# Force-controlled rotary joint actuator

## Who needs it and why
Operators of humanoid and care robots run their fleets and pay for the repairs. Their arms touch people, so each joint must feel the torque it delivers. We want one ready-to-bolt joint with drive electronics inside. It is a middle-priced product.

## Performance
- 9.6 N m rated, 34 N m at start and stop, 66 N m momentarily
- 60 N m tilting moment in a fall, possibly together with the 66 N m
- 34.6 rpm (207.6 deg/s) at rated torque, turning without end
- Payload 3.9 kg at 0.25 m, often held still for long periods
- Output torque measured over ±34 N m
- Output angle known at switch-on, resolved to 0.005°
- 48 V DC; motor power up to 103 W

## Fit
- Within 80 mm diameter and 80 mm length, connectors included; at most 1 kg
- Clear passage of at least 5 mm along the axis
- Fixed link: 60 mm H7 bore, 12 M3 threads on a 64 mm circle, bolted from the output side
- Moving link: 32 mm H7 recess, 12 M3 screws on a 27 mm circle, 3 mm pin 8.5 mm from the axis
- XT30 supply and CAN bus, both passed on to the next joint

## Safety
- Two separate stop channels; either removes drive
- A loaded arm must not drop freely at a stop, nor if the supply fails

## Use and repair
- Dry rooms, 5 to 35 °C; no lubricant may escape
- The operator's workshop must reach the wearing parts and exchange electronics with hand tools, without breaking bonds

## Making
- 1,500 a year
- The maker has general machining, sheet metal, moulding, electronics assembly and testing, with outside suppliers for castings, forgings, heat treatment, coatings and standard drive components

The designer's answer:

## What the arm asks of the drive

The payload gives 3.9 × 9.81 × 0.25 = 9.6 N m, the whole rated torque, and the arm may hold it for long periods. So heat at standstill matters as much as speed. A motor alone would need 34 N m at its shaft. The 50 mm frameless motor that fits this room peaks at 0.96 N m, so I need a gear.

A planetary gear is cheaper, but its backlash would sit inside the force loop, and a ratio near 100 takes several stages. I choose a strain wave gear, size 14, nominal ratio 100. Its flexspline stands still and the circular spline turns, which makes the ratio 101. I assume 70 % efficiency:

- Rated: 9.6 / (101 × 0.7) = 0.14 N m, against 0.3 N m from the motor.
- Peak: 34 / (101 × 0.7) = 0.48 N m, against 0.96 N m.
- Speed: 3,500 / 101 = 34.65 rpm.

A ratio of 51 would need 0.95 N m at peak, leaving no reserve. It would also double the holding current and so quadruple the copper heat.

At 3,500 rpm, 103 W is 0.28 N m, still inside the motor's continuous rating. Peak torque at full speed would need about 176 W. At 34 N m the drive therefore has to hold the joint to about 20 rpm.

## A hollow joint in 80 mm

A motor beside the gear would make the joint about 120 mm wide, so everything sits on one axis. The link's 60 mm bore limits all that lies behind the flange. A 50 mm stator leaves a 5 mm aluminium wall there, enough for the rear M2 threads.

Length is harder. A cup-shaped flexspline has its floor in the middle, just where I want a bore and a bearing. The hat type has its brim outside. I clamp the brim between the output bearing and the housing flange, and let the housing's hub reach forward inside the hat. Hub, front rotor bearing, retaining plate and shaft seal take 12.5 mm there. Behind the brim they would bring the length from 70.6 to 83 mm, over the limit. The rear rotor bearing sits inside the rotor for the same reason.

The rotor runs in two 17 × 23 × 4 mm ball bearings. The front one is clamped and takes the gear's thrust both ways; the rear one floats under a wave spring. Torque goes from the rotor's hub through a key into the shaft, and through an Oldham ring into the wave generator. The generator floats 0.2 mm each way and finds the middle of the mesh.

A crossed roller bearing with its rollers on a 50 mm circle carries the output. I buy it with the gear, because the splines must run true to it. Its bolt holes leave 2.8 mm of steel behind the raceway.

## Feeling the torque and wiring a part that never stops turning

Motor current could stand in for a torque sensor, but the gear's friction lies between them. I estimate 3 N m to back-drive this gear, and a person would feel that. So I measure after the gear.

A spoked disc would need its openings sealed against grease. I use a closed steel cup whose wall twists: 35 mm outside, 0.5 mm thick. At 34 N m the shear stress is 34,000 / (2π × 17.25² × 0.5) = 36 MPa, or about 230 microstrain at 45°. A 1 mm wall would give roughly half that signal. Eight gauges on the inside form two full bridges.

At 66 N m the wall sees 71 MPa. The 60 N m tilt adds a nominal 60,000 / (π × 17.25² × 0.5) = 128 MPa. The wall's roots see much more, because the flange is only 2 mm thick at its screws and lifts inside them. I estimate 470 MPa there with both loads, against a yield of 650 MPa in tempered 42CrMo4. This is the sensor's weak spot.

An aluminium tube pressed into the sensor runs through the whole joint and keeps 6 mm clear. A cable loop for the sensor would end the free rotation. Instead, a flat lead lies in a groove along the tube and ends at a four-way pancake slip ring under the drive board.

The motor's angle alone cannot tell which of 101 turns the output is in. I fit two 17-bit absolute encoders, one per shaft, with one chip on each face of a single board. One step is 360° / 131,072 = 0.0027°. Both air gaps are 0.4 mm. A ground spacer sets one and a selected shim the other, since the stacked tolerances would use up too much of the gap.

The 56 mm drive board lies at the rear. Its six transistors press through a soft pad on a land in the grooved aluminium cover. Two XT30 plugs in parallel pass the supply on, and two CAN sockets chain the bus. The motor leads rise through a grommet and go round the board's edge with slack. At 0.074 N m/A the peak is 6.5 A, which is all that the motor plug is rated for.

## Making 1,500 a year

The bearing, stator and pilot seats need H6 to h7 fits, so a casting would still go on the lathe, and 1,500 a year is little to spread a die over. I turn the round parts from bar, or from tube for the output tube, and mill and drill them afterwards where they need it:

- 7075-T6 for the housing, whose flange is clamped in the load path, and for the tube.
- 6061-T6 for the cover and the carrier.
- C45 for the hubs, nuts, retaining plate and sensor lid.
- Stainless steel 303 for the spacer.
- 42CrMo4 for the shaft and the sensor.

The shield plate under the carrier and the small screen behind the output encoder's chip are laser cut from steel sheet.

## Building it and opening it again

The dowel and the stator are bonded into the housing first. The shaft and its front bearing enter from the front, and the retaining plate closes them in. The rotor, spacer, rear bearing, carrier and encoder nut follow from the rear. Then come the gear, Oldham ring and wave generator from the front. The sensor, finished on the bench, goes in with its tube. Encoder board, output hub, tube nut, drive board and cover close the rear.

For repair, three screws free the cover. Two plugs and four screws free the drive board. With the moving link off, the flat lead unplugged, the tube nut off and twelve front screws out, sensor and tube draw forward and the gear lies open. Stator and gauges are bonded, so they are replaced with the housing or the sensor.

## Where it stands against the brief

- **Size:** met, 71.2 mm over the three rim screw heads and 70.6 mm over the power plugs.
- **Mass:** met, under 860 g.
- **Passage:** met, 6 mm through the whole tube.
- **Rated torque, speed, motor power:** met by the sums above; gear efficiency and temperature at 35 °C are to be tested.
- **Payload:** met only if the link's own weight counts toward the 3.9 kg, which the buyer must still tell us. The heat of holding it for long is to be tested.
- **Peak torque:** to be tested, since the motor plug has no reserve at 6.5 A. If the gear's efficiency is below 70 %, a larger plug is needed.
- **66 N m and 60 N m of tilt:** the bearing is good for 74 N m of tilt. At the output face 66 / 0.0135 = 4.9 kN must be held by friction, or 2.7 kN of preload per M3 screw at a coefficient of 0.15, within reach of class 12.9. The gear's maker must confirm that its teeth and flexspline bear 34 and 66 N m. The sensor's roots are to be tested.
- **Torque range:** the signal suffices at 34 N m; accuracy is to be tested.
- **Angle:** resolution met; accuracy is to be tested.
- **Endless turning:** met; the slip ring's life is to be tested.
- **Links, supply and bus:** met, with a 60 mm h7 barrel and 12 M3 clearance holes on 64 mm; a 32 mm pilot, 12 M3 threads on 27 mm and a 3 mm pin hole 8.5 mm out; two XT30 plugs and two CAN sockets.
- **Stop channels:** planned in the circuit, to be tested. One gates the high-side signals, the other trips the timer's break.
- **No free drop at a stop:** the drive shorts the windings, and I estimate that the rated load sinks at 12 deg/s; to be tested.
- **No free drop without supply:** missed. Only the gear's friction holds, about 3 N m. A spring-applied brake would have to fit round the tube in the 9.4 mm of length left, and I judge that too short. Before release the drive board must therefore get a normally closed switch, not yet in the model that follows, that shorts the motor leads when the supply fails, so that the load sinks as it does at a stop. Its current rating and its room on the board have to be worked out; until it is proven, the robot must support the arm or keep the supply alive.
- **Grease:** lip seals, O-rings and flange sealant close the main paths; to be tested.
- **Dry rooms:** suitable, but the open rear sockets allow no splashing.
- **Repair:** met with hand tools, including two face spanners, for the gear, the bearings and the two rear boards. The slip ring's brushes are changed with the output hub, its tracks with the drive board. Missed for the sensor's own board, which lies behind a bonded lid and is changed with the sensor. A screwed lid alone would not free it, because the gauges' leads are soldered to it, so the buyer must answer before release: may the workshop change sensor and board as one part? The sealant at the front bearing's plate must be renewed, and encoders and sensor need calibration afterwards.
- **Volume:** about six per working day, without moulds or casting dies; machining and assembly hours have to be worked out. **Price class:** not costed; this needs those hours and quotes for the bought parts before release.

Braking energy goes back to the battery. If the rail passes 55 V, the windings are shorted and take the heat themselves. That limit leaves only 0.4 V above a full battery, since 13 lithium cells already reach 13 × 4.2 = 54.6 V. It must be raised to 58 V before release: the gap is then 3.4 V, and the drive board's 63 V capacitor keeps 5 V in hand. The current of such a short at full speed is still to be checked against the motor plug's 6.5 A.

design.py (build123d, millimetres) builds the pieces and their assembly, and ends with product, the parts list, where each made piece names the folder of its shop programs. Its other words: bodies: what moves as one, the first standing still; joins: how the copies of a body hold; joints: a tree, each at 0 in the pose drawn; couples: gears, screws, belts and cables; cables: drawn only; order: each copy with the way it comes from, and how far; show: about six seconds of the product at work; stands: false if it is held, hung or bolted down; mounted: what a wall, door or bench holds; bends: pressed aside as the other moves; part_of: the larger machine; in_place: wound, tied or threaded where it sits; yearly: how many are made in a year; spec: the ratings, loads, sizes and flows of such a product; drives: what moves each axis; tools: tool points with their payload; unit: two parts of one bought reducer or screw; tolerances: datums, sizes and fits that matter, by piece. Part 1 of 2:

FILE: design.py
"""Force-controlled rotary joint actuator, size 14, with torque sensor and CAN drive.

It is drawn with its output face on z = 0; "front" is the output end (down), "rear" the plug end (up).
Torque runs: stator > rotor > hub > key > shaft > Oldham ring > wave generator > circular spline >
sensor flange > sensor wall > output face. The flexspline's brim takes the reaction into the housing.
"""
from math import cos, degrees, pi, radians, sin, sqrt

from build123d import *


# ---- Heights above the output face
Z_PILOT, Z_WELL, Z_RIM_SEAT, Z_SENSOR_LID = 2, 5.6, 9.5, 10.2  # torque sensor
Z_SPLINE, Z_CAM, Z_INNER_RING = 11.5, 12.2, 17.5  # gear unit
Z_RING, Z_BRIM, Z_FLANGE, Z_BARREL, Z_SEAM, Z_TOP = 20, 34, 35, 40, 53, 66.5
Z_RETAINER, Z_FRONT_BEARING = 22.5, 27.5
Z_FLOOR, Z_STATOR, Z_STACK = 35.3, 35.5, 38
Z_SPACER, Z_REAR_BEARING, Z_DISH, Z_SHIELD, Z_SHAFT_END = 40.5, 41.5, 46.5, 49, 49
Z_ENCODER_BOARD, Z_DRIVE_BOARD = 52, 59
Z_LAND, Z_LID = 63.1, 64.3  # inside of the cover
EDGE, LEAD_IN = 0.2, 0.3  # chamfers
SLIP, BOND = 0.02, 0.04  # least play on the diameter: pilots and bonded seats

# ---- Screws: head diameter, head height, socket across flats, clearance hole
CAP, BUTTON = (3.8, 2, 1.5, 2.4), (5.7, 1.65, 2, 3.4)  # ISO 4762 M2, ISO 7380 M3
PITCH = {1: 0.25, 2: 0.4, 3: 0.5}
SUNK_HEAD, COUNTERSINK = 3.8, 4.4  # ISO 7046 M2
RIM_HEAD, RIM_SCREW_L, COVER_SCREW_L = (3, 0.6), 2.5, 22

# ---- Housing; its barrel is the pilot for the link
FLANGE_D, BARREL_D, FLANGE_EDGE = 70, 60, 0.5
LINK_CIRCLE, LINK_HOLES, LINK_HOLE, LINK_MOUTH = 64, 12, 3.2, 3.5  # M3 bolts pass from the front through ring, brim and flange into the link
RIM_HOLES, RIM_FIRST, Z_RIM_HOLES, RIM_THREAD, RIM_DEPTH, RIM_MOUTH = 24, 7.5, 37.5, 3.1, 3.8, 2.4  # radial M2
RIM_SCREWS = (202.5, 337.5, 352.5)
PIN_HOLES, PIN_HOLE_D, PIN_HOLE_DEPTH = (258.5, 281.5), 1, 1.5
GEAR_CIRCLE, GEAR_SCREWS, GEAR_FIRST, GEAR_THREAD, GEAR_DEPTH = 63, 12, 15, 3.7, 4.3  # M2
BRIM_PILOT_D, BRIM_PILOT_H, HUB_D, Z_HUB = 52, 1.3, 32.6, 26.6
REGISTER_D, STACK_SHOULDER_D = 58, 47.6
TAB_ANGLE, TAB_R, TAB_GROOVE = 120, 24.5, 3  # a tab on the stator runs in this groove and sets the place of its leads
RETAINER_CIRCLE, RETAINER_SCREWS, RETAINER_THREAD, RETAINER_DEPTH = 28.5, 4, 4.6, 5.3  # M2, blind to keep the grease in
CARRIER_CIRCLE, CARRIER_FIRST, REAR_THREAD, REAR_DEPTH = 53.6, 24.5, 5.4, 6.2  # M2
DOWEL_ANGLE, DOWEL_D, DOWEL_SEAT, DOWEL_L, DOWEL_SUNK = 174.5, 2, 2.05, 6, 3  # bonded

# ---- Cover, a little under the barrel so that the link passes it; the plugs' frame (u, v) and the grooves' frame are turned about the axis
COVER_D, COVER_CIRCLE, COVER_FIRST, COVER_EDGE = 59.8, 54.5, 84.5, 0.3
OPENING_D, OPENING_EDGE = 9, 0.7
COVER_BORE, REGISTER_H = 57, 2
PLUG_TURN, GROOVE_TURN = -14, -43
WINDOW_MAIN, WINDOW_STEP, WINDOW_R = (-17.9, -13.5, -8, 10.7), (-22.6, -7.5, -17, 2.5), 0.8  # u0, v0, u1, v1
POWER_AT, POWER_PITCH, POWER_WINDOW = (0.8, -21.6), 5.4, (11.4, 11)
GROOVE_W, GROOVE_DEPTH, GROOVE_PITCH, GROOVE_START, GROOVE_EDGE = 1.6, 1.2, 2.6, 7.6, 0.2
GROOVE_ENDS = (26.5, 27.3, 27.8, 28, 24.4, 23.4, 25, 20)
LAND, POCKET_D, POCKET_R = (7.5, -12.8, 17.7, 3.2), 56.8, 3.2  # the land over the transistors

# ---- Plugs and sockets, in the plugs' frame
XT30, XT30_PINS, XT30_PIN_D, XT30_TAIL_D = (5.2, 10.2, 10), 5, 2, 1.8  # Amass XT30UPB-M
SOCKET_W, SOCKET_H, BUSHES = 4.2, 5.5, (1.7, 1.3)  # the two locking bushes differ, so that a plug goes in one way only
STOP_L, SHORT_L, SERVICE_L, LONG_L, POST_SPAN = 7.2, 7.6, 9.2, 15.4, 11.4  # no other plug fits the stop socket
SHORT_AT, SHORT_TURNS = ((-15.5, 6.4), (-15.5, -1.4), (-15.5, -9.2)), (180, 0, 0)  # CAN in, CAN out, debug
STOP_AT, SERVICE_AT, LONG_AT, SERVICE_TURN = (-10.5, 6), (-20.2, -2.5), (-10.5, -5.4), 180

# ---- Gear unit: crossed roller bearing, whose outer ring is the front ring
RING_D, RING_FOOT_D, RING_TAPER = 69.6, 68, 3
NOTCH_ANGLE, NOTCH_W, NOTCH_DEPTH, Z_GEAR_SEAT = 226, 5.5, 1.2, 22  # the notch lays one gear screw's head open
DIMPLES, DIMPLE_D, DIMPLE_DEPTH, Z_DIMPLES = (240, 299, 306), 1.3, 1, 22.3
ROLLER_CIRCLE, ROLLER_D, ROLLERS, Z_ROLLERS, RING_BORE = 50, 3.5, 40, 28, 38
LIP_SEAL = (50, 55, 2.5)

# ---- Gear unit: strain wave gear, size 14, of the full 23.5 mm length; 200 teeth on the flexspline, 202 on the circular spline
RATIO, BRIM_D = 101, 68.4
SPLINE_D, SPLINE_CIRCLE, SPLINE_SCREWS, SPLINE_FIRST, SPLINE_THREAD = 50, 44, 12, 15, 5
FLEX_BORE, FLEX_WALL, TOOTH_D, Z_BRIM_BOSS = 34, 0.3, 35.6, 32.9
CAM_D, CAM_W, CAM_RECESS, CAM_FLOAT, CAM_PLAY = 25, 6, (22, 2.2), 0.4, 0.1  # the cam floats and finds the middle of the mesh
OLDHAM, LUG = (23, 2), (3, 1.5)  # outside, thickness; width, height
CORD, CORD_GROOVE, BRIM_ORING, SPLINE_ORING = 1, (1.4, 0.78), 54, 37

# ---- Motor, shaft and small bearings (bore, outside, width)
STATOR_D, STATOR_BORE, STATOR_L, STACK_L, SLOTS = 50, 37, 13, 8, 18
ROTOR_D, ROTOR_BORE, POLES = 36.2, 30, 20
ROTOR_BEARING, TUBE_BEARING, FLOAT = (17, 23, 4), (9, 14, 4.5), 0.5  # the tube bearing's outer ring floats in the shaft
INNER_SHOULDER, OUTER_SHOULDER, RETAINER_GAP = 19.6, 21.4, 0.15  # the plate stands off the hub, so it clamps the front bearing
SHAFT_SEAL, SEAL_RAMP, SHAFT_COLLAR_T, SHAFT_BORE = (18, 24, 3), 1.6, 1.2, 11
NOSE_D, FLATS, CLIP_GROOVE, CLIP_T = 14, 14.4, (13.4, 1.1), 1  # DIN 471 14 x 1
FLATS_BAND = 0.03  # plus or minus, across the shaft's flats
KEY_W, KEY_L, KEY_SUNK, Z_KEY, KEYWAY_TO = 2, 6, 1.2, 36.5, 9.5  # DIN 6885 A 2 x 2 x 6
UNDERCUT_R, UNDERCUT_DEPTH = 0.5, 0.2  # on both sides of the collar
NUT_PITCH, Z_RELIEF, RELIEF = 0.75, 44.4, (16, 1.3)  # M17 x 0.75
HUB_RECESS_D, HUB_COLLAR_D, CARRIER_HUB_D = 27, 32, 26
DISH_D, DISH_BORE, DISH_T, SHIELD_T, SHIELD_BORE = 37.4, 35, 1, 0.5, 38
Z_CARRIER_SEAT, SPOT_D, LIP_BORE, LIP_H, LIP_GAP = 51, 4.6, 55.2, 2, 3

# ---- Encoders. Each chip reads 32 pole pairs on a master track, and 31 on a nonius track 3.6 mm further in
POLE_PAIRS, POLE_WIDTHS, TRACK_PITCH, AIR_GAP = 32, (1.5, 1.28), 3.6, 0.4  # iC-MU150 for the motor, iC-MU for the output
MOTOR_RING, OUTPUT_RING, MAGNET_T, READER, SCREEN = (20, 34), (15.5, 29.5), 1, (5, 5, 0.9), (7, 0.3)
NUT_DISC_T, NUT_PILOT_H, SPANNER_SLOT = 1.7, 0.8, (3, 0.7)
SHIM, SLEEVE_D, CUP_D, HUB_WEB, HUB_DISC_T = (9, 11, 0.3), 10.8, 13.4, 0.7, 0.8

# ---- Output tube and slip ring
TUBE_D, TUBE_BORE, TUBE_PRESS, Z_TUBE, Z_TUBE_END = 9, 6, 0.03, 0.3, 64.8
TUBE_LAND_D, WAIST_D, WAIST_RAMP, TUBE_COLLAR, TAIL_D = 11, 8.4, 2.3, (10, 1.5), 8.3  # the waist lets the tube follow its one bearing
TUBE_PITCH, TUBE_NUT, TUBE_NUT_SLOT, TUBE_THREAD_L = 0.5, (12.6, 2.2), (1.5, 0.6), 3.5  # M9 x 0.5
LEAD_GROOVE, Z_LEAD_GROOVE, Z_POTTING, FLAT_LEAD = (3, 3.6), 7.4, (8.4, 53), (2.5, 0.12)  # width, radius of its floor
SLIP_RING, TRACKS, BRUSH_ANGLES = (15, 29.5, 0.6), (8.6, 10.3, 12, 13.7), (120, 240)  # two discs; two brushes on each track
BRUSH, BRUSH_PRESS, SLIP_SOCKET_R = (4.2, 0.8, 0.08), 0.3, 11.5

# ---- Torque sensor: a short closed tube, soft in torsion and stiff against tilt
OUTPUT_D, OUTPUT_CIRCLE, OUTPUT_SCREWS, OUTPUT_THREAD, OUTPUT_DEPTH = 32, 27, 12, 3.8, 4.6  # M3, blind
OUTPUT_PIN_D, OUTPUT_PIN_R, OUTPUT_PIN_DEPTH = 3, 8.5, 4
WELL_D, WALL, ROOT_R, SENSOR_D, SENSOR_EDGE, SENSOR_LIP = 34, 0.5, 1, 52, 1.2, 1.2
LID_D, LID_T, LID_HUB, LID_PLAY, LID_GROOVE = 34.8, 1, (14.6, 1.5), 0.15, (12.6, 1.3)
SEAT_CIRCLE, SEAT_D, SEAT_THREAD, SEAT_DEPTH, BOARD_RELIEF = 17, 4.4, 3.8, 4.4, (11.8, 32.6, 0.4)  # three M2 seats for the board
GAUGE, Z_GAUGE, GAUGE_SPREAD, GAUGE_TABS, GAUGE_PAD_R = (3, 1.8, 0.1), 6.7, 6.5, (-0.7, 0.7), 14.7

# ---- Boards, in the plugs' frame
DRIVE_BOARD, ENCODER_BOARD, SENSOR_BOARD = (56, 11, 1.6), (37, 12.5, 1), (32, 12, 0.8)  # outside, bore, thickness
POST_CIRCLE, POST_ANGLES, BOARD_HOLE, BOARD_NOTCH, ARM_W = 48, (27, 124, 232, 321), 2.2, 3.6, 6.4  # two posts flank the power plugs
STACKER_AT, STACKER = (-19.5, 4.5), (3.4, 5.5)
BULK, BULK_AT, BULK_PITCH, BULK_BEND, BULK_HOLE = (6.3, 11), (22.5, 6), 2.5, 1.5, 0.8  # the capacitor lies under the drive board
PHASE_ROWS, HIGH_U, LOW_U, FET = (0.4, -4.8, -10), 10, 15.2, (3.3, 3.3, 1)
MOTOR_SOCKET, MOTOR_SOCKET_R, MOTOR_ANGLE, MOTOR_PITCH, MOTOR_NOTCH = (5.5, 8, 2), 20.55, -56, 2, (25.2, 7)  # notch: radius of its floor, width
NTC_SOCKET, NTC_SOCKET_R, NTC_ANGLE, NTC_NOTCH, NTC_BEAD = (4, 4, 2), 22.5, 144, (26, 3), (1.6, 2.5)
LEAD_R, LEAD_ANGLE, LEAD_SLOT, NTC_HOLE = 22.5, -64, (9, 4), 4.7  # windows in the carrier; the plugs pass through their grommets
SENSOR_SOCKET, SENSOR_SOCKET_R, PAD, PAD_R = (3, 4.4, 1), 12.5, (9, 14.4, 2), 2

Z_DRIVE_TOP = Z_DRIVE_BOARD + DRIVE_BOARD[2]
Z_ENCODER_TOP = Z_ENCODER_BOARD + ENCODER_BOARD[2]
Z_SENSOR_TOP = Z_WELL + SENSOR_BOARD[2]
Z_CARRIER_RIM = Z_SHIELD + SHIELD_T
Z_ROTOR_HUB = Z_FRONT_BEARING + ROTOR_BEARING[2]
Z_COLLAR = Z_FRONT_BEARING - SHAFT_COLLAR_T
Z_NUT = Z_REAR_BEARING + ROTOR_BEARING[2]
Z_OLDHAM = Z_CAM + CAM_W
Z_FLATS = Z_OLDHAM + OLDHAM[1] + CAM_PLAY
Z_CLIP = Z_CAM + CAM_RECESS[1] - CLIP_GROOVE[1]
Z_TUBE_BEARING = Z_SHAFT_END - TUBE_BEARING[2]
Z_MOTOR_RING = Z_ENCODER_BOARD - READER[2] - AIR_GAP - MAGNET_T
Z_OUTPUT_RING = Z_ENCODER_TOP + READER[2] + AIR_GAP
Z_ENCODER_HUB = Z_SHAFT_END + SHIM[2]
Z_SLIP_RING = Z_OUTPUT_RING + MAGNET_T + HUB_DISC_T
Z_BRUSHES, Z_TRACKS = Z_SLIP_RING + SLIP_RING[2], Z_DRIVE_BOARD - SLIP_RING[2]
Z_TUBE_THREAD = Z_OUTPUT_RING + TUBE_NUT[1] + LEAD_IN
Z_LID_HUB = Z_SENSOR_LID - LID_HUB[1]
Z_LID_SEAL = (Z_LID_HUB + Z_SENSOR_LID + LID_T) / 2
Z_WINDING_TOP = Z_STATOR + STATOR_L
UP = (Align.CENTER, Align.CENTER, Align.MIN)
DOWN = (Align.CENTER, Align.CENTER, Align.MAX)


# ---- Patterns
def polar(r, angle):
    return (r * cos(radians(angle)), r * sin(radians(angle)))


def circle_of(d, count, first=0):
    return [polar(d / 2, first + 360 * k / count) for k in range(count)]


def turn(point, angle):
    a = radians(angle)
    return (point[0] * cos(a) - point[1] * sin(a), point[0] * sin(a) + point[1] * cos(a))


LINK_AT = circle_of(LINK_CIRCLE, LINK_HOLES)
GEAR_AT = circle_of(GEAR_CIRCLE, GEAR_SCREWS, GEAR_FIRST)
RIM_ANGLES = [RIM_FIRST + 360 * k / RIM_HOLES for k in range(RIM_HOLES)]
RETAINER_AT = circle_of(RETAINER_CIRCLE, RETAINER_SCREWS, 45)
COVER_AT = circle_of(COVER_CIRCLE, 3, COVER_FIRST)
CARRIER_AT = circle_of(CARRIER_CIRCLE, 3, CARRIER_FIRST)
DOWEL_AT = polar(CARRIER_CIRCLE / 2, DOWEL_ANGLE)
SPLINE_AT = circle_of(SPLINE_CIRCLE, SPLINE_SCREWS, SPLINE_FIRST)
OUTPUT_AT = circle_of(OUTPUT_CIRCLE, OUTPUT_SCREWS, SPLINE_FIRST)
OUTPUT_PIN_AT = (OUTPUT_PIN_R, 0)
SEAT_AT = circle_of(SEAT_CIRCLE, 3, 60)
TAB_AT = polar(TAB_R, TAB_ANGLE)
POSTS_UV = [polar(POST_CIRCLE / 2, a) for a in POST_ANGLES]
POST_AT = [turn(p, PLUG_TURN) for p in POSTS_UV]
NTC_AT = polar(LEAD_R, NTC_ANGLE + PLUG_TURN)
POWER_UV = [(POWER_AT[0] + side * POWER_PITCH / 2, POWER_AT[1]) for side in (-1, 1)]
POWER_PINS_UV = [(u, v + side * XT30_PINS / 2) for u, v in POWER_UV for side in (-1, 1)]
BULK_LEADS_UV = [(BULK_AT[0] + side * BULK_PITCH / 2, BULK_AT[1]) for side in (-1, 1)]
FETS_UV = [(u, v) for v in PHASE_ROWS for u in (HIGH_U, LOW_U)]
READERS_UV = [(0, side * (POLE_PAIRS * pole / pi - TRACK_PITCH / 2)) for side, pole in zip((-1, 1), POLE_WIDTHS)]  # midway between the two tracks
GAUGE_ANGLES = [a + side * GAUGE_SPREAD for a in range(45, 360, 90) for side in (-1, 1)]
GROOVES = [[turn((s, (k - (len(GROOVE_ENDS) - 1) / 2) * GROOVE_PITCH), GROOVE_TURN) for s in (GROOVE_START, end)] for k, end in enumerate(GROOVE_ENDS)]


# ---- Sketch helpers
def outline(base, *corners):
    """Half section of a round piece as (radius, height above base). A corner is (diameter, height) or (diameter, height, chamfer)."""
    raw, points = [Vector(c[0] / 2, c[1] - base) for c in corners], []
    for k, corner in enumerate(corners):
        ends = [raw[k] + (raw[j % len(raw)] - raw[k]).normalized() * corner[2] for j in (k - 1, k + 1)] if len(corner) == 3 else [raw[k]]
        points += [(p.X, p.Y) for p in ends]
    return points


def section(points):
    return Face(Wire.make_polygon([(r, 0, z) for r, z in points]))


def ring(bore, outside, z0, z1, edge=0):
    corners = [(bore, z0), (outside, z0), (outside, z1), (bore, z1)]
    return section(outline(0, *[(*c, edge) if edge else c for c in corners]))


def at(points, z):
    return [(x, y, z) for x, y in points]


def radial(d, z, angle):
    """A place on a rim, its z pointing outward."""
    return Rot(0, 0, angle) * Pos(d / 2, 0, z) * Rot(0, 90, 0)


def span(box):
    """Middle and size of a rectangle given by two corners."""
    return ((box[0] + box[2]) / 2, (box[1] + box[3]) / 2), (box[2] - box[0], box[3] - box[1])


def lifted(sketch, z):
    return Pos(0, 0, z) * sketch


# ---- Housing
HOUSING = outline(
    Z_HUB, (ROTOR_BEARING[1], Z_HUB, LEAD_IN), (HUB_D, Z_HUB, LEAD_IN), (HUB_D, Z_FLANGE - BRIM_PILOT_H),
    (BRIM_PILOT_D - SLIP, Z_FLANGE - BRIM_PILOT_H, LEAD_IN), (BRIM_PILOT_D - SLIP, Z_FLANGE), (FLANGE_D, Z_FLANGE, LEAD_IN),
    (FLANGE_D, Z_BARREL, FLANGE_EDGE), (BARREL_D, Z_BARREL), (BARREL_D, Z_SEAM, 0.15), (REGISTER_D, Z_SEAM, LEAD_IN),
    (REGISTER_D, Z_SHIELD), (STATOR_D, Z_SHIELD, LEAD_IN), (STATOR_D, Z_STACK), (STACK_SHOULDER_D, Z_STACK), (STACK_SHOULDER_D, Z_FLOOR),
    (OUTER_SHOULDER, Z_FLOOR), (OUTER_SHOULDER, Z_ROTOR_HUB), (ROTOR_BEARING[1], Z_ROTOR_HUB))


def make_housing():
    with BuildPart() as housing:
        revolve(section(HOUSING), Axis.Z)
        with Locations(at(LINK_AT, Z_BARREL - Z_HUB)):
            CounterSinkHole(LINK_HOLE / 2, LINK_MOUTH / 2, Z_BARREL - Z_FLANGE, 118)
        with Locations((*TAB_AT, Z_SHIELD - Z_HUB)):
            Hole(TAB_GROOVE / 2, Z_SHIELD - Z_STACK)
        with Locations(at(GEAR_AT, Z_FLANGE - Z_HUB)):
            Cylinder(2 / 2, GEAR_DEPTH, align=UP, mode=Mode.SUBTRACT)
        with Locations(RETAINER_AT):
            Cylinder(2 / 2, RETAINER_DEPTH, align=UP, mode=Mode.SUBTRACT)
        with Locations(at(COVER_AT + CARRIER_AT, Z_SHIELD - Z_HUB)):
            Hole(2 / 2, REAR_DEPTH)
        with Locations((*DOWEL_AT, Z_SHIELD - Z_HUB)):
            Hole(DOWEL_SEAT / 2, DOWEL_SUNK)
        with Locations([radial(FLANGE_D, Z_RIM_HOLES - Z_HUB, a) for a in RIM_ANGLES]):
            Hole(2 / 2, RIM_DEPTH)
            Cone(RIM_MOUTH / 2 - 0.5, RIM_MOUTH / 2 + 0.5, 1, mode=Mode.SUBTRACT)
        with Locations([radial(FLANGE_D, Z_RIM_HOLES - Z_HUB, a) for a in PIN_HOLES]):
            Hole(PIN_HOLE_D / 2, PIN_HOLE_DEPTH)
    return housing.part


# ---- Cover
COVER = outline(
    Z_SEAM, (REGISTER_D, Z_SEAM, LEAD_IN), (COVER_D, Z_SEAM, 0.15), (COVER_D, Z_TOP, COVER_EDGE), (OPENING_D, Z_TOP, OPENING_EDGE),
    (OPENING_D, Z_LAND), (COVER_BORE, Z_LAND), (COVER_BORE, Z_SEAM + REGISTER_H), (REGISTER_D, Z_SEAM + REGISTER_H))


def signal_window():
    with BuildSketch() as window:
        for middle, size in map(span, (WINDOW_MAIN, WINDOW_STEP)):
            with Locations(middle):
                Rectangle(*size)
        fillet(window.vertices(), WINDOW_R)
    return Rot(0, 0, PLUG_TURN) * window.sketch


def power_window():
    return Rot(0, 0, PLUG_TURN) * Pos(POWER_AT) * RectangleRounded(*POWER_WINDOW, WINDOW_R, mode=Mode.PRIVATE)


def lid_pocket():
    """Room for the parts on the drive board, round the land that cools the transistors."""
    middle, size = span(LAND)
    with BuildSketch() as pocket:
        Circle(POCKET_D / 2)
        with Locations(middle):
            RectangleRounded(*size, POCKET_R, mode=Mode.SUBTRACT)
    return Rot(0, 0, PLUG_TURN) * pocket.sketch


def cooling_grooves():
    with BuildSketch() as grooves:
        for (x0, y0), (x1, y1) in GROOVES:
            SlotCenterPoint(((x0 + x1) / 2, (y0 + y1) / 2), (x1, y1), GROOVE_W)
    return grooves.sketch


SIGNAL_WINDOW, POWER_OPENING, LID_POCKET, COOLING_GROOVES = signal_window(), power_window(), lid_pocket(), cooling_grooves()


def make_cover():
    top = Z_TOP - Z_SEAM
    with BuildPart() as cover:
        revolve(section(COVER), Axis.Z)
        extrude(lifted(LID_POCKET, Z_LAND - Z_SEAM), Z_LID - Z_LAND, dir=(0, 0, 1), mode=Mode.SUBTRACT)
        extrude(lifted(COOLING_GROOVES, top), GROOVE_DEPTH, dir=(0, 0, -1), mode=Mode.SUBTRACT)
        chamfer(cover.edges(Select.LAST).group_by(Axis.Z)[-1], GROOVE_EDGE)
        for window in (SIGNAL_WINDOW, POWER_OPENING):
            extrude(lifted(window, top), Z_TOP - Z_LID, dir=(0, 0, -1), mode=Mode.SUBTRACT)
        with Locations(at(COVER_AT, top)):
            CounterSinkHole(BOARD_HOLE / 2, COUNTERSINK / 2, Z_TOP - Z_LID, 90)
    return cover.part


# ---- Rear bearing and board carrier, and the shield under it
Z_CARRIER, Z_LIP = Z_REAR_BEARING, Z_ENCODER_BOARD + LIP_H  # the lip centres the cover
CARRIER = outline(
    Z_CARRIER, (ROTOR_BEARING[1], Z_CARRIER, LEAD_IN), (CARRIER_HUB_D, Z_CARRIER, EDGE), (CARRIER_HUB_D, Z_DISH), (DISH_D, Z_DISH, LEAD_IN),
    (DISH_D, Z_CARRIER_RIM), (REGISTER_D - SLIP, Z_CARRIER_RIM, LEAD_IN), (REGISTER_D - SLIP, Z_LIP, LEAD_IN), (LIP_BORE, Z_LIP, EDGE),
    (LIP_BORE, Z_ENCODER_BOARD), (DISH_BORE, Z_ENCODER_BOARD, EDGE),
    (DISH_BORE, Z_DISH + DISH_T), (OUTER_SHOULDER - 0.8, Z_DISH + DISH_T), (OUTER_SHOULDER - 0.8, Z_DISH), (ROTOR_BEARING[1], Z_DISH))
LEAD_WINDOW = Rot(0, 0, LEAD_ANGLE + PLUG_TURN) * Pos(LEAD_R, 0)
MOTOR_LEAD_SLOT = LEAD_WINDOW * SlotOverall(*LEAD_SLOT, rotation=90)
LIP_GAPS = [COVER_FIRST + 120 * k for k in range(3)] + [DOWEL_ANGLE]


def make_carrier():
    top = Z_ENCODER_BOARD - Z_CARRIER
    with BuildPart() as carrier:
        revolve(section(CARRIER), Axis.Z)
        with BuildSketch(Plane.XY.offset(Z_CARRIER_SEAT - Z_CARRIER)):
            with PolarLocations(CARRIER_CIRCLE / 2 + 1, 3, CARRIER_FIRST):
                SlotCenterToCenter(2, SPOT_D)
        extrude(amount=Z_LIP - Z_CARRIER_SEAT, mode=Mode.SUBTRACT)
        with Locations([Rot(0, 0, a) * Pos(LIP_BORE / 2, 0, top) for a in LIP_GAPS]):
            Box(2 * LIP_GAP, LIP_GAP, LIP_H, align=UP, mode=Mode.SUBTRACT)
        with Locations(at(COVER_AT + CARRIER_AT, top)):
            Hole(BOARD_HOLE / 2)
        with Locations(at(POST_AT, top)):
            Hole(2 / 2)
        with Locations((*DOWEL_AT, top)):
            Hole((DOWEL_D + 0.2) / 2)
        with Locations((*NTC_AT, top)):
            Hole(NTC_HOLE / 2)
        extrude(MOTOR_LEAD_SLOT, top, dir=(0, 0, 1), mode=Mode.SUBTRACT)
    return carrier.part


def shield_blank():
    with BuildSketch() as blank:
        Circle(REGISTER_D / 2 - 0.3)
        Circle(SHIELD_BORE / 2, mode=Mode.SUBTRACT)
        for first in (COVER_FIRST, CARRIER_FIRST):
            with PolarLocations(CARRIER_CIRCLE / 2 + 1, 3, first):
                SlotCenterToCenter(2, 2.6, mode=Mode.SUBTRACT)
        with Locations(DOWEL_AT, *POST_AT):
            Circle(DOWEL_D / 2 + 0.2, mode=Mode.SUBTRACT)
        with Locations(NTC_AT):
            Circle(NTC_HOLE / 2 + 0.25, mode=Mode.SUBTRACT)
        add(offset(MOTOR_LEAD_SLOT, 0.25, mode=Mode.PRIVATE), mode=Mode.SUBTRACT)
    return blank.sketch


SHIELD_BLANK = shield_blank()


def make_shield_plate():
    with BuildPart() as shield:
        extrude(SHIELD_BLANK, SHIELD_T, dir=(0, 0, 1))
    return shield.part


# ---- Rotor shaft and what it carries
JOURNAL_D, Z_LAND_RAMP = ROTOR_BEARING[0] - 0.01, Z_FLATS + 0.4  # a 17 degree ramp leads the seal's lip onto its land
ROTOR_SHAFT = outline(
    Z_CAM, (SHAFT_BORE, Z_CAM, EDGE), (NOSE_D, Z_CAM, EDGE), (NOSE_D, Z_OLDHAM + CAM_PLAY), (ROTOR_BEARING[0], Z_OLDHAM + CAM_PLAY, EDGE),
    (ROTOR_BEARING[0], Z_LAND_RAMP), (SHAFT_SEAL[0], Z_LAND_RAMP + SEAL_RAMP), (SHAFT_SEAL[0], Z_COLLAR), (INNER_SHOULDER, Z_COLLAR), (INNER_SHOULDER, Z_FRONT_BEARING),
    (JOURNAL_D, Z_FRONT_BEARING), (JOURNAL_D, Z_SHAFT_END, 0.5), (TUBE_BEARING[1], Z_SHAFT_END, LEAD_IN), (TUBE_BEARING[1], Z_TUBE_BEARING - FLOAT), (SHAFT_BORE, Z_TUBE_BEARING - FLOAT))
SHAFT_FLATS = FLATS - FLATS_BAND  # the Oldham ring slides on them, also at their widest
UNDERCUTS = [(SHAFT_SEAL[0] - 2 * UNDERCUT_DEPTH, Z_COLLAR - UNDERCUT_R), (ROTOR_BEARING[0] - 2 * UNDERCUT_DEPTH, Z_FRONT_BEARING + UNDERCUT_R)]


def make_rotor_shaft():
    with BuildPart() as shaft:
        revolve(section(ROTOR_SHAFT), Axis.Z)
        with BuildSketch(Plane.XZ):
            with Locations([(d / 2 + 1, z - Z_CAM) for d, z in UNDERCUTS]):
                SlotOverall(2, 2 * UNDERCUT_R)
        revolve(axis=Axis.Z, mode=Mode.SUBTRACT)
        for (d, width), z in ((CLIP_GROOVE, Z_CLIP), (RELIEF, Z_RELIEF)):
            revolve(ring(d, SHAFT_SEAL[0], z - Z_CAM, z + width - Z_CAM), Axis.Z, mode=Mode.SUBTRACT)
        with PolarLocations(SHAFT_FLATS / 2 + 1, 2):
            Box(2, FLATS, Z_FLATS - Z_CAM, align=UP, mode=Mode.SUBTRACT)
        with BuildSketch(Plane.YZ.offset(ROTOR_BEARING[0] / 2 - KEY_SUNK)):
            with Locations((0, Z_KEY - Z_CAM)):
                SlotOverall(KEY_L + 0.1, KEY_W, rotation=90)
        extrude(amount=KEY_W, mode=Mode.SUBTRACT)
    return shaft.part


ROTOR_HUB = outline(
    Z_ROTOR_HUB, (ROTOR_BEARING[0], Z_ROTOR_HUB, LEAD_IN), (OUTER_SHOULDER - 0.6, Z_ROTOR_HUB, 0.6), (OUTER_SHOULDER - 0.6, Z_FLOOR + 0.6), (HUB_COLLAR_D, Z_FLOOR + 0.6, LEAD_IN),
    (HUB_COLLAR_D, Z_STACK), (ROTOR_BORE - BOND, Z_STACK), (ROTOR_BORE - BOND, Z_STACK + STACK_L, LEAD_IN), (HUB_RECESS_D, Z_STACK + STACK_L, EDGE),
    (HUB_RECESS_D, Z_SPACER), (ROTOR_BEARING[0], Z_SPACER, LEAD_IN))


def make_rotor_hub():
    with BuildPart() as hub:
        revolve(section(ROTOR_HUB), Axis.Z)
        Box(KEYWAY_TO, KEY_W, Z_SPACER - Z_ROTOR_HUB, align=(Align.MIN, Align.CENTER, Align.MIN), mode=Mode.SUBTRACT)
    return hub.part


# The spacer is ground to suit the measured stack, which sets the motor encoder's air gap within 0.05.
SPACER = outline(Z_SPACER, (ROTOR_BEARING[0] + 0.1, Z_SPACER), (INNER_SHOULDER, Z_SPACER), (INNER_SHOULDER, Z_REAR_BEARING), (ROTOR_BEARING[0] + 0.1, Z_REAR_BEARING))


def make_spacer():
    with BuildPart() as spacer:
        revolve(section(SPACER), Axis.Z)
    return spacer.part


RETAINER = outline(
    Z_RETAINER, (SHAFT_SEAL[1], Z_RETAINER, LEAD_IN), (HUB_D, Z_RETAINER, EDGE), (HUB_D, Z_HUB - RETAINER_GAP, EDGE), (ROTOR_BEARING[1] - SLIP, Z_HUB - RETAINER_GAP),
    (ROTOR_BEARING[1] - SLIP, Z_FRONT_BEARING, 0.1), (OUTER_SHOULDER - 0.4, Z_FRONT_BEARING), (OUTER_SHOULDER - 0.4, Z_RETAINER + SHAFT_SEAL[2]), (SHAFT_SEAL[1], Z_RETAINER + SHAFT_SEAL[2]))


def make_retaining_plate():
    with BuildPart() as plate:
        revolve(section(RETAINER), Axis.Z)
        with Locations(RETAINER_AT):
            Hole(CAP[3] / 2)
    return plate.part


# The nut clamps both inner rings and the rotor hub, and carries the motor encoder's ring.
ENCODER_NUT = outline(
    Z_NUT, (ROTOR_BEARING[0], Z_NUT, EDGE), (INNER_SHOULDER, Z_NUT, 0.1), (INNER_SHOULDER, Z_MOTOR_RING - NUT_DISC_T), (MOTOR_RING[1], Z_MOTOR_RING - NUT_DISC_T, EDGE),
    (MOTOR_RING[1], Z_MOTOR_RING, EDGE), (MOTOR_RING[0] - BOND, Z_MOTOR_RING), (MOTOR_RING[0] - BOND, Z_MOTOR_RING + NUT_PILOT_H, EDGE), (ROTOR_BEARING[0], Z_MOTOR_RING + NUT_PILOT_H, EDGE))


def make_encoder_nut():
    with BuildPart() as nut:
        revolve(section(ENCODER_NUT), Axis.Z)
        with Locations((0, 0, Z_MOTOR_RING + NUT_PILOT_H - Z_NUT)):
            Box(MOTOR_RING[1], *SPANNER_SLOT, align=DOWN, mode=Mode.SUBTRACT)
    return nut.part


# ---- Output side
# The tube nut clamps hub, shim and the bearing's inner ring against the tube's collar; without it the whole sensor draws out to the front.
# The shim is chosen to set the output encoder's air gap within 0.05.
ENCODER_HUB = outline(
    Z_ENCODER_HUB, (TUBE_D, Z_ENCODER_HUB, EDGE), (SLEEVE_D, Z_ENCODER_HUB), (SLEEVE_D, Z_OUTPUT_RING - HUB_WEB), (OUTPUT_RING[0] - BOND, Z_OUTPUT_RING - HUB_WEB, LEAD_IN),
    (OUTPUT_RING[0] - BOND, Z_OUTPUT_RING + MAGNET_T), (OUTPUT_RING[1], Z_OUTPUT_RING + MAGNET_T), (OUTPUT_RING[1], Z_SLIP_RING), (SLIP_RING[0] - BOND, Z_SLIP_RING),
    (SLIP_RING[0] - BOND, Z_BRUSHES, EDGE), (CUP_D, Z_BRUSHES, EDGE), (CUP_D, Z_OUTPUT_RING), (TUBE_D, Z_OUTPUT_RING))


def make_encoder_hub():
    with BuildPart() as hub:
        revolve(section(ENCODER_HUB), Axis.Z)
    return hub.part


# The nut bears on the hub over its sleeve only; it is tightened to 1 N m.
TUBE_NUT_RING = outline(0, (TUBE_D, 0), (SLEEVE_D, 0), (TUBE_NUT[0], LEAD_IN), (*TUBE_NUT, EDGE), (TUBE_D, TUBE_NUT[1]))


def make_tube_nut():
    with BuildPart() as nut:
        revolve(section(TUBE_NUT_RING), Axis.Z)
        with Locations((0, 0, TUBE_NUT[1])):
            Box(TUBE_NUT_SLOT[0], 2 * TUBE_NUT[0], TUBE_NUT_SLOT[1], align=DOWN, mode=Mode.SUBTRACT)
    return nut.part


TUBE_JOURNAL_D, Z_WAIST, Z_TUBE_COLLAR = TUBE_D - 0.01, Z_SENSOR_LID + LID_T, Z_TUBE_BEARING - TUBE_COLLAR[1]
OUTPUT_TUBE = outline(
    Z_TUBE, (TUBE_BORE, Z_TUBE, LEAD_IN), (TUBE_D + TUBE_PRESS, Z_TUBE, LEAD_IN), (TUBE_D + TUBE_PRESS, Z_WELL), (TUBE_LAND_D, Z_WELL), (TUBE_LAND_D, Z_WAIST),
    (WAIST_D, Z_WAIST + WAIST_RAMP), (WAIST_D, Z_TUBE_COLLAR - WAIST_RAMP), (TUBE_COLLAR[0], Z_TUBE_COLLAR), (TUBE_COLLAR[0], Z_TUBE_BEARING), (TUBE_JOURNAL_D, Z_TUBE_BEARING),
    (TUBE_JOURNAL_D, Z_TUBE_THREAD), (TAIL_D, Z_TUBE_THREAD + LEAD_IN), (TAIL_D, Z_TUBE_END, LEAD_IN), (TUBE_BORE, Z_TUBE_END, LEAD_IN))


def make_output_tube():
    with BuildPart() as tube:
        revolve(section(OUTPUT_TUBE), Axis.Z)
        with BuildSketch(Plane.YZ.offset(LEAD_GROOVE[1])):  # the flat lead and its free tail lie in this groove, under all that slides over the tube
            with Locations((0, Z_TUBE_END - Z_TUBE)):
                SlotCenterToCenter(2 * (Z_TUBE_END - Z_LEAD_GROOVE), LEAD_GROOVE[0], rotation=90)
        extrude(amount=TUBE_LAND_D, mode=Mode.SUBTRACT)
    return tube.part


# The wall carries the gauges on its inside. Floor, lid and tube shut them in, and every hole in the floor is blind.
WALL_D = WELL_D + 2 * WALL
TORQUE_SENSOR = outline(
    0, (TUBE_D, 0, EDGE), (OUTPUT_D - SLIP, 0, LEAD_IN), (OUTPUT_D - SLIP, Z_PILOT), (WALL_D, Z_PILOT, EDGE), (WALL_D, Z_RIM_SEAT),
    (SENSOR_D, Z_RIM_SEAT, SENSOR_EDGE), (SENSOR_D, Z_SPLINE + SENSOR_LIP, EDGE), (SPLINE_D, Z_SPLINE + SENSOR_LIP, LEAD_IN), (SPLINE_D, Z_SPLINE),
    (LID_D, Z_SPLINE, EDGE), (LID_D, Z_SENSOR_LID), (WELL_D, Z_SENSOR_LID), (WELL_D, Z_WELL), (TUBE_D, Z_WELL, LEAD_IN))
WALL_ROOTS = outline(0, (WALL_D, Z_RIM_SEAT), (WELL_D, Z_WELL))  # the wall runs into flange and floor in tangent radii, with no step


def board_relief():
    """The floor lies a little under the three seats, clear of the board's vias."""
    with BuildSketch() as relief:
        Circle(BOARD_RELIEF[1] / 2)
        Circle(BOARD_RELIEF[0] / 2, mode=Mode.SUBTRACT)
        with PolarLocations(SEAT_CIRCLE / 2 - SEAT_D / 2, 3, 60):
            SlotCenterToCenter(SEAT_D, SEAT_D, mode=Mode.SUBTRACT)
        fillet([v for v in relief.vertices() if abs(Vector(v).length - BOARD_RELIEF[0] / 2) < 0.01 and abs(v.Y) > 0.01], 1.6)
    return relief.sketch


FLOOR_RELIEF = board_relief()


def make_torque_sensor():
    with BuildPart() as sensor:
        with BuildSketch(Plane.XZ) as profile:
            Polygon(*TORQUE_SENSOR, align=None)
            fillet([profile.vertices().sort_by_distance((*root, 0))[0] for root in WALL_ROOTS], ROOT_R)
        revolve(axis=Axis.Z)
        extrude(lifted(FLOOR_RELIEF, Z_WELL), BOARD_RELIEF[2], both=True, mode=Mode.SUBTRACT)
        with Locations(at(SPLINE_AT, Z_SPLINE)):
            Hole(BUTTON[3] / 2, Z_SPLINE - Z_RIM_SEAT)
        with Locations(at(SEAT_AT, Z_WELL)):
            Hole(2 / 2, SEAT_DEPTH)
        with Locations(OUTPUT_AT):
            Cylinder(3 / 2, OUTPUT_DEPTH, align=UP, mode=Mode.SUBTRACT)
        with Locations(OUTPUT_PIN_AT):
            Cylinder(OUTPUT_PIN_D / 2, OUTPUT_PIN_DEPTH, align=UP, mode=Mode.SUBTRACT)
    return sensor.part


LID_BORE = TUBE_LAND_D + LID_PLAY
SENSOR_LID = outline(
    Z_LID_HUB, (LID_BORE, Z_LID_HUB, EDGE), (LID_HUB[0], Z_LID_HUB, EDGE), (LID_HUB[0], Z_SENSOR_LID), (LID_D - BOND, Z_SENSOR_LID, EDGE),
    (LID_D - BOND, Z_SENSOR_LID + LID_T), (LID_BORE, Z_SENSOR_LID + LID_T))


def make_sensor_lid():
    middle = Z_LID_SEAL - Z_LID_HUB
    with BuildPart() as lid:
        revolve(section(SENSOR_LID), Axis.Z)
        revolve(ring(TUBE_LAND_D, LID_GROOVE[0], middle - LID_GROOVE[1] / 2, middle + LID_GROOVE[1] / 2), Axis.Z, mode=Mode.SUBTRACT)
    return lid.part


# ---- Boards, screen and pad
def make_drive_board():
    with BuildPart() as board:
        with BuildSketch():
            Circle(DRIVE_BOARD[0] / 2)
            Circle(DRIVE_BOARD[1] / 2, mode=Mode.SUBTRACT)
            for (floor, width), angle in ((MOTOR_NOTCH, MOTOR_ANGLE), (NTC_NOTCH, NTC_ANGLE)):
                with PolarLocations(floor + width / 2, 1, angle):
                    RectangleRounded(width, width, 1, mode=Mode.SUBTRACT)
        extrude(amount=DRIVE_BOARD[2])
        with PolarLocations(COVER_CIRCLE / 2, 3, COVER_FIRST - PLUG_TURN):
            Hole(BOARD_NOTCH / 2)
        with Locations(POSTS_UV):
            Hole(BOARD_HOLE / 2)
        with Locations(POWER_PINS_UV):
            Hole(XT30_TAIL_D / 2)
        with Locations(BULK_LEADS_UV):
            Hole(BULK_HOLE / 2)
    return board.part


def make_encoder_board():
    """A disc with an arm to each post and a lobe for the stacking socket; the motor's leads pass between the arms."""
    with BuildPart() as board:
        with BuildSketch() as blank:
            Circle(ENCODER_BOARD[0] / 2)
            for angle in POST_ANGLES:
                with PolarLocations(POST_CIRCLE / 4, 1, angle):
                    SlotCenterToCenter(POST_CIRCLE / 2, ARM_W)
            with Locations(STACKER_AT):
                RectangleRounded(STACKER[0] + 4, STACKER[1] + 4, 2)
            fillet([v for v in blank.vertices() if abs(Vector(v).length - ENCODER_BOARD[0] / 2) < 0.01 and abs(v.Y) > 0.01], 1)
            Circle(ENCODER_BOARD[1] / 2, mode=Mode.SUBTRACT)
        extrude(amount=ENCODER_BOARD[2])
        with Locations(POSTS_UV):
            Hole(BOARD_HOLE / 2)
    return board.part


def make_sensor_board():
    with BuildPart() as board:
        revolve(ring(SENSOR_BOARD[1], SENSOR_BOARD[0], 0, SENSOR_BOARD[2]), Axis.Z)
        with Locations(SEAT_AT):
            Hole(BOARD_HOLE / 2)
    return board.part


SCREEN_BLANK = RectangleRounded(SCREEN[0], SCREEN[0], 1)


def make_chip_screen():
    """Soldered behind the output encoder's chip, it keeps the motor ring's field from it."""
    with BuildPart() as screen:
        extrude(SCREEN_BLANK, SCREEN[1], dir=(0, 0, 1))
    return screen.part


def make_thermal_pad():
    with BuildPart() as pad:
        with BuildSketch():
            RectangleRounded(PAD[0], PAD[1], PAD_R)
        extrude(amount=PAD[2])
    return pad.part


# ---- Gear unit (bought): its maker presses the splines into the bearing, true to each other
def raceway(side):
    """The V groove of one ring: side 1 the outer, -1 the inner."""
    half = ROLLER_D / sqrt(2) + 0.03
    gap = 0.1
    return [(ROLLER_CIRCLE + side * 2 * gap, Z_ROLLERS + side * (half - gap)), (ROLLER_CIRCLE + side * 2 * half, Z_ROLLERS), (ROLLER_CIRCLE + side * 2 * gap, Z_ROLLERS - side * (half - gap))]


def cord_groove(oring, z, way):
    middle = oring + CORD
    return ring(middle - CORD_GROOVE[0], middle + CORD_GROOVE[0], z, z + way * CORD_GROOVE[1])


def make_front_ring():
    profile = outline(
        Z_RING, (LIP_SEAL[1], Z_RING, EDGE), (RING_FOOT_D, Z_RING), (RING_D, Z_RING + RING_TAPER), (RING_D, Z_BRIM, LEAD_IN), (REGISTER_D, Z_BRIM), (REGISTER_D, Z_BRIM_BOSS),
        (ROLLER_CIRCLE + 0.2, Z_BRIM_BOSS), *raceway(1), (ROLLER_CIRCLE + 0.2, Z_RING + LIP_SEAL[2]), (LIP_SEAL[1], Z_RING + LIP_SEAL[2]))
    with BuildPart() as outer:
        revolve(section(profile), Axis.Z)
        revolve(cord_groove(BRIM_ORING, Z_BRIM_BOSS - Z_RING, -1), Axis.Z, mode=Mode.SUBTRACT)
        with Locations([Pos(p) * Rot(180, 0, 0) for p in GEAR_AT]):
            CounterBoreHole(CAP[3] / 2, 4.2 / 2, Z_GEAR_SEAT - Z_RING)
        with Locations(at(LINK_AT, Z_BRIM - Z_RING)):
            Hole(LINK_HOLE / 2)
        with BuildSketch():
            with PolarLocations(RING_D / 2 - 1, 1, NOTCH_ANGLE):
                RectangleRounded(8, NOTCH_W, 2)
        extrude(amount=Z_GEAR_SEAT - Z_RING, mode=Mode.SUBTRACT)
        with PolarLocations(RING_D / 2, 1, NOTCH_ANGLE):
            Box(2 * NOTCH_DEPTH, NOTCH_W, RING_TAPER, align=UP, mode=Mode.SUBTRACT)
        with Locations([radial(RING_D, Z_DIMPLES - Z_RING, a) for a in DIMPLES]):
            Hole(DIMPLE_D / 2, DIMPLE_DEPTH)
    return outer.part


def make_inner_ring():
    top, land_end = Z_BRIM_BOSS - 0.6, Z_RING + LIP_SEAL[2]
    profile = outline(
        Z_INNER_RING, (RING_BORE, Z_INNER_RING, LEAD_IN), (LIP_SEAL[0], Z_INNER_RING, LEAD_IN), (LIP_SEAL[0], land_end), (ROLLER_CIRCLE - 0.2, land_end),
        *raceway(-1), (ROLLER_CIRCLE - 0.2, top), (RING_BORE, top, LEAD_IN))
    with BuildPart() as inner:
        revolve(section(profile), Axis.Z)
        with Locations(SPLINE_AT):
            Cylinder(3 / 2, SPLINE_THREAD, align=UP, mode=Mode.SUBTRACT)
    return inner.part


def make_roller_set():
    with BuildPart() as rollers:
        revolve(ring(ROLLER_CIRCLE - 0.6, ROLLER_CIRCLE + 0.6, -0.3, 0.3), Axis.Z)
        with Locations([Rot(0, 0, 360 * k / ROLLERS) * Pos(ROLLER_CIRCLE / 2, 0, 0) * Rot(0, 45 * (-1) ** k, 0) for k in range(ROLLERS)]):
            Cylinder(ROLLER_D / 2, ROLLER_D - 0.15)
    return rollers.part


def make_flexspline():
    outside, teeth_end = FLEX_BORE + 2 * FLEX_WALL, Z_CAM + CAM_W + 0.5
    profile = outline(
        Z_CAM, (FLEX_BORE, Z_CAM), (TOOTH_D, Z_CAM), (TOOTH_D, teeth_end), (outside, teeth_end + 1), (outside, Z_BRIM_BOSS, 0.4), (REGISTER_D, Z_BRIM_BOSS),
        (REGISTER_D, Z_BRIM), (BRIM_D, Z_BRIM), (BRIM_D, Z_FLANGE), (BRIM_PILOT_D, Z_FLANGE, 0.1), (BRIM_PILOT_D, Z_BRIM_BOSS + FLEX_WALL), (FLEX_BORE, Z_BRIM_BOSS + FLEX_WALL, 0.6))
    with BuildPart() as flexspline:
        revolve(section(profile), Axis.Z)
        revolve(cord_groove(BRIM_ORING, Z_FLANGE - Z_CAM, -1), Axis.Z, mode=Mode.SUBTRACT)
        with Locations(GEAR_AT):
            Hole(CAP[3] / 2)
        with Locations(LINK_AT):
            Hole(LINK_HOLE / 2)
    return flexspline.part


def make_circular_spline():
    profile = outline(
        Z_SPLINE, (TOOTH_D + 0.1, Z_SPLINE), (SPLINE_D - SLIP, Z_SPLINE, LEAD_IN), (SPLINE_D - SLIP, Z_INNER_RING, LEAD_IN), (RING_BORE, Z_INNER_RING),
        (RING_BORE, Z_INNER_RING + 2, LEAD_IN), (TOOTH_D + 0.1, Z_INNER_RING + 2))
    with BuildPart() as spline:
        revolve(section(profile), Axis.Z)
        revolve(cord_groove(SPLINE_ORING, 0, 1), Axis.Z, mode=Mode.SUBTRACT)
        with Locations(SPLINE_AT):
            Hole(BUTTON[3] / 2)
    return spline.part


def make_wave_generator():
    """The cam with its thin ball bearing, and the slot for the Oldham ring's lugs."""
    race, balls = 1, 19
    with BuildPart() as generator:
        revolve(ring(NOSE_D + CAM_FLOAT, CAM_D + 2 * race, 0, CAM_W, 0.1), Axis.Z)
        revolve(ring(FLEX_BORE - 2 * race, FLEX_BORE - 0.06, 0, CAM_W, EDGE), Axis.Z)
        with Locations((0, 0, CAM_W / 2)):
            with PolarLocations((CAM_D + FLEX_BORE) / 4, balls):
                Sphere(1.7)
        Cylinder(CAM_RECESS[0] / 2, CAM_RECESS[1], align=UP, mode=Mode.SUBTRACT)
        with Locations((0, 0, CAM_W)):
            Box(CAM_D, LUG[0] + SLIP, LUG[1] + CAM_PLAY, align=DOWN, mode=Mode.SUBTRACT)
    return generator.part


def make_oldham_ring():
    """It slides along y on the shaft's flats, and its lugs along x in the cam."""
    with BuildSketch() as hole:
        Circle(ROTOR_BEARING[0] / 2 + CAM_FLOAT)
        Rectangle(FLATS + SLIP, OLDHAM[0], mode=Mode.INTERSECT)
    with BuildPart() as oldham:
        Cylinder(OLDHAM[0] / 2, OLDHAM[1], align=UP)
        Box(OLDHAM[0] - 1, *LUG, align=DOWN)
        extrude(hole.sketch, OLDHAM[1], both=True, mode=Mode.SUBTRACT)
    return oldham.part


# ---- Frameless motor (bought)
TOOTH_W, YOKE_D, SHOE_D, COIL = 3, 46.4, 38.4, (3.5, 6.4)

def make_stator():
    with BuildPart() as stator:
        with BuildSketch():
            Circle(SHOE_D / 2)
            Circle(STATOR_BORE / 2, mode=Mode.SUBTRACT)
            with PolarLocations(STATOR_BORE / 2, SLOTS, 180 / SLOTS):
                Rectangle(3, 1.2, mode=Mode.SUBTRACT)
            with PolarLocations((SHOE_D + YOKE_D) / 4, SLOTS):
                Rectangle((YOKE_D - SHOE_D) / 2 + 0.6, TOOTH_W)
        extrude(amount=STACK_L)
        revolve(ring(YOKE_D, STATOR_D - BOND, 0, STACK_L, LEAD_IN), Axis.Z)
        with Locations(TAB_AT):
            Cylinder(TAB_GROOVE / 2 - 0.1, STACK_L, align=UP)
    return stator.part


def make_winding():
    with BuildSketch(Plane.YZ.offset(SHOE_D / 2 + 0.1)) as turns:
        with Locations((0, Z_STACK - Z_STATOR + STACK_L / 2)):
            RectangleRounded(COIL[1], STATOR_L - 0.6, 2.5)
            Rectangle(TOOTH_W, STACK_L, mode=Mode.SUBTRACT)
    with BuildPart() as winding:
        for k in range(SLOTS):
            extrude(Rot(0, 0, 360 * k / SLOTS) * turns.sketch, COIL[0])
        revolve(ring(SHOE_D + 1, YOKE_D + 0.8, STATOR_L - 0.8, STATOR_L), Axis.Z)
        with Locations((*NTC_AT, STATOR_L)):  # the thermistor lies sunk between two coils
            Hole((NTC_BEAD[0] + BOND) / 2, NTC_BEAD[1])
    return winding.part


def make_rotor():
    with BuildPart() as rotor:
        with BuildSketch():
            Circle(ROTOR_D / 2)
            with PolarLocations(ROTOR_D / 2, POLES):
                Rectangle(3.2, 0.8, mode=Mode.SUBTRACT)
        extrude(amount=STACK_L)
        revolve(section(outline(0, (0, 0), (ROTOR_BORE + 0.6, 0), (ROTOR_BORE, LEAD_IN), (ROTOR_BORE, STACK_L), (0, STACK_L))), Axis.Z, mode=Mode.SUBTRACT)
    return rotor.part


def make_thermistor():
    with BuildPart() as bead:
        Cylinder(NTC_BEAD[0] / 2, NTC_BEAD[1], align=DOWN)
        fillet(bead.edges().sort_by(Axis.Z)[0], 0.6)
    return bead.part


# ---- Bearings, seals, springs and rings (bought)
def make_ring(bore, outside, width, edge=0):
    with BuildPart() as part:
        revolve(ring(bore, outside, 0, width, edge), Axis.Z)
    return part.part


def make_inner_race(size):
    return make_ring(size[0], size[0] + 0.4 * (size[1] - size[0]), size[2], EDGE)


def make_outer_race(size):
    """With the balls and shields as one recessed web."""
    bore, outside, width = size
    land, web = bore + 0.67 * (outside - bore), bore + 0.4 * (outside - bore) + 0.06
    with BuildPart() as race:
        revolve(section(outline(0, (web, 0.3), (land, 0.3), (land, 0), (outside, 0, EDGE), (outside, width, EDGE), (land, width), (land, width - 0.3), (web, width - 0.3))), Axis.Z)
    return race.part


def make_lip_seal(size):
    """Its lip is drawn 0.1 into the shaft that it presses on."""
    bore, outside, width = size
    with BuildPart() as seal:
        revolve(section(outline(0, (bore + 1, 0), (outside, 0), (outside, width, EDGE), (outside - 1.4, width), (outside - 1.4, 0.8), (bore + 2, 0.8),
                                (bore + 1.4, width - 0.3), (bore + 0.6, width - 0.3), (bore - 0.2, width - 0.8))), Axis.Z)
    return seal.part


def make_oring(bore):
    with BuildPart() as oring:
        Torus((bore + CORD) / 2, CORD / 2)
    return oring.part


def make_wave_spring():
    """Three waves of 0.3 mm strip, pressed 0.8 to give 15 N; drawn 0.1 into each of its seats."""
    thick = 0.3
    rise = (Z_DISH - Z_NUT + 0.2 - thick) / 2
    rims = [Edge.make_spline([(*polar(d / 2, a), rise * (1 + cos(radians(3 * a))) - 0.1) for a in range(0, 360, 10)], periodic=True) for d in (OUTER_SHOULDER - 0.8, ROTOR_BEARING[1] - 0.4)]
    with BuildPart() as spring:
        add(Solid.extrude(Face.make_surface_from_curves(*rims), (0, 0, thick)))
    return spring.part


def make_key():
    with BuildPart() as key:
        with BuildSketch(Plane.YZ):
            SlotOverall(KEY_L, KEY_W, rotation=90)
        extrude(amount=KEY_W)
    return key.part


def make_circlip():
    """DIN 471 14 x 1: a tapered ring with two eyes."""
    with BuildPart() as clip:
        with BuildSketch():
            with Locations((-0.5, 0)):
                Circle(CLIP_GROOVE[0] / 2 + 1.6)
            with PolarLocations(CLIP_GROOVE[0] / 2 + 1.8, 2, -14, 28, endpoint=True):
                Circle(1.6)
                Circle(0.85, mode=Mode.SUBTRACT)
            Circle(CLIP_GROOVE[0] / 2, mode=Mode.SUBTRACT)
            Rectangle(NOSE_D, 1.2, align=(Align.MIN, Align.CENTER), mode=Mode.SUBTRACT)
        extrude(amount=CLIP_T)
    return clip.part


def make_brush():
    """A leaf that rises along y from its foot to a crest at y = 0; drawn 0.3 into its track."""
    length, width, thick = BRUSH
    crest = Z_TRACKS - Z_BRUSHES + BRUSH_PRESS - thick
    under = [(-length, 0), (0.8 - length, 0), (0, crest), (0.5, crest - 0.4)]
    with BuildPart() as brush:
        with BuildSketch(Plane.YZ):
            Polygon(*under, *[(y, z + thick) for y, z in reversed(under)], align=None)
        extrude(amount=width / 2, both=True)
    return brush.part


def make_lead_potting():
    """Fills the tube's groove over the flat lead: it holds the lead off the rotor, and shuts the way under the lid's O-ring and the bearing."""
    length = Z_POTTING[1] - Z_POTTING[0]
    with BuildPart() as potting:
        revolve(section(OUTPUT_TUBE), Axis.Z)
        with Locations((LEAD_GROOVE[1], 0, Z_POTTING[0] - Z_TUBE)):
            Box(TUBE_D, LEAD_GROOVE[0], length, align=(Align.MIN, Align.CENTER, Align.MIN), mode=Mode.INTERSECT)
            Box(FLAT_LEAD[1] + 0.04, FLAT_LEAD[0], length, align=(Align.MIN, Align.CENTER, Align.MIN), mode=Mode.SUBTRACT)
    return potting.part


GAUGE_ARC = degrees(2 * GAUGE[0] / WELL_D)


def make_gauge():
    with BuildPart() as gauge:
        revolve(Rot(0, 0, -GAUGE_ARC / 2) * ring(WELL_D - 2 * GAUGE[2], WELL_D, 0, GAUGE[1]), Axis.Z, GAUGE_ARC)
    return gauge.part


# ---- Plugs, sockets and transistors (bought)
def make_power_plug():
    with BuildPart() as plug:
        with BuildSketch():
            RectangleRounded(XT30[0], XT30[1], 0.7)
        extrude(amount=XT30[2])
        chamfer(plug.edges().group_by(Axis.Z)[-1], 0.15)
        with BuildSketch(Plane.XY.offset(XT30[2])):
            RectangleRounded(XT30[0] - 1.3, XT30[1] - 1.3, 0.5)
        extrude(amount=-6.5, mode=Mode.SUBTRACT)
        with GridLocations(0, XT30_PINS, 1, 2):
            Hole(XT30_PIN_D / 2)
    return plug.part


def make_power_pin():
    with BuildPart() as pin:
        Cylinder(XT30_PIN_D / 2, XT30[2] - 0.6, align=UP)
        fillet(pin.edges().sort_by(Axis.Z)[-1], 0.6)
        Cylinder(XT30_TAIL_D / 2 - 0.1, DRIVE_BOARD[2] + 0.6, align=DOWN)
        with Locations((0, 0, XT30[2])):
            Box(0.25, XT30_PIN_D, 4, align=DOWN, mode=Mode.SUBTRACT)
            Hole(0.5, 3)
    return pin.part


CONTACT_ROWS, CONTACT_PITCH, Z_CONTACT_PLATE, LOCK_THREAD, LOCK_DEPTH, LONG_KEY = 2, 1, 2, 1, 2.5, 3


def socket_layout(length):
    """Contacts in a row, and the distance between the two locking bushes."""
    return {STOP_L: (3, STOP_L - 2.8), SHORT_L: (4, SHORT_L - 2.2), SERVICE_L: (5, SERVICE_L - 2.2), LONG_L: (8, POST_SPAN)}[length]
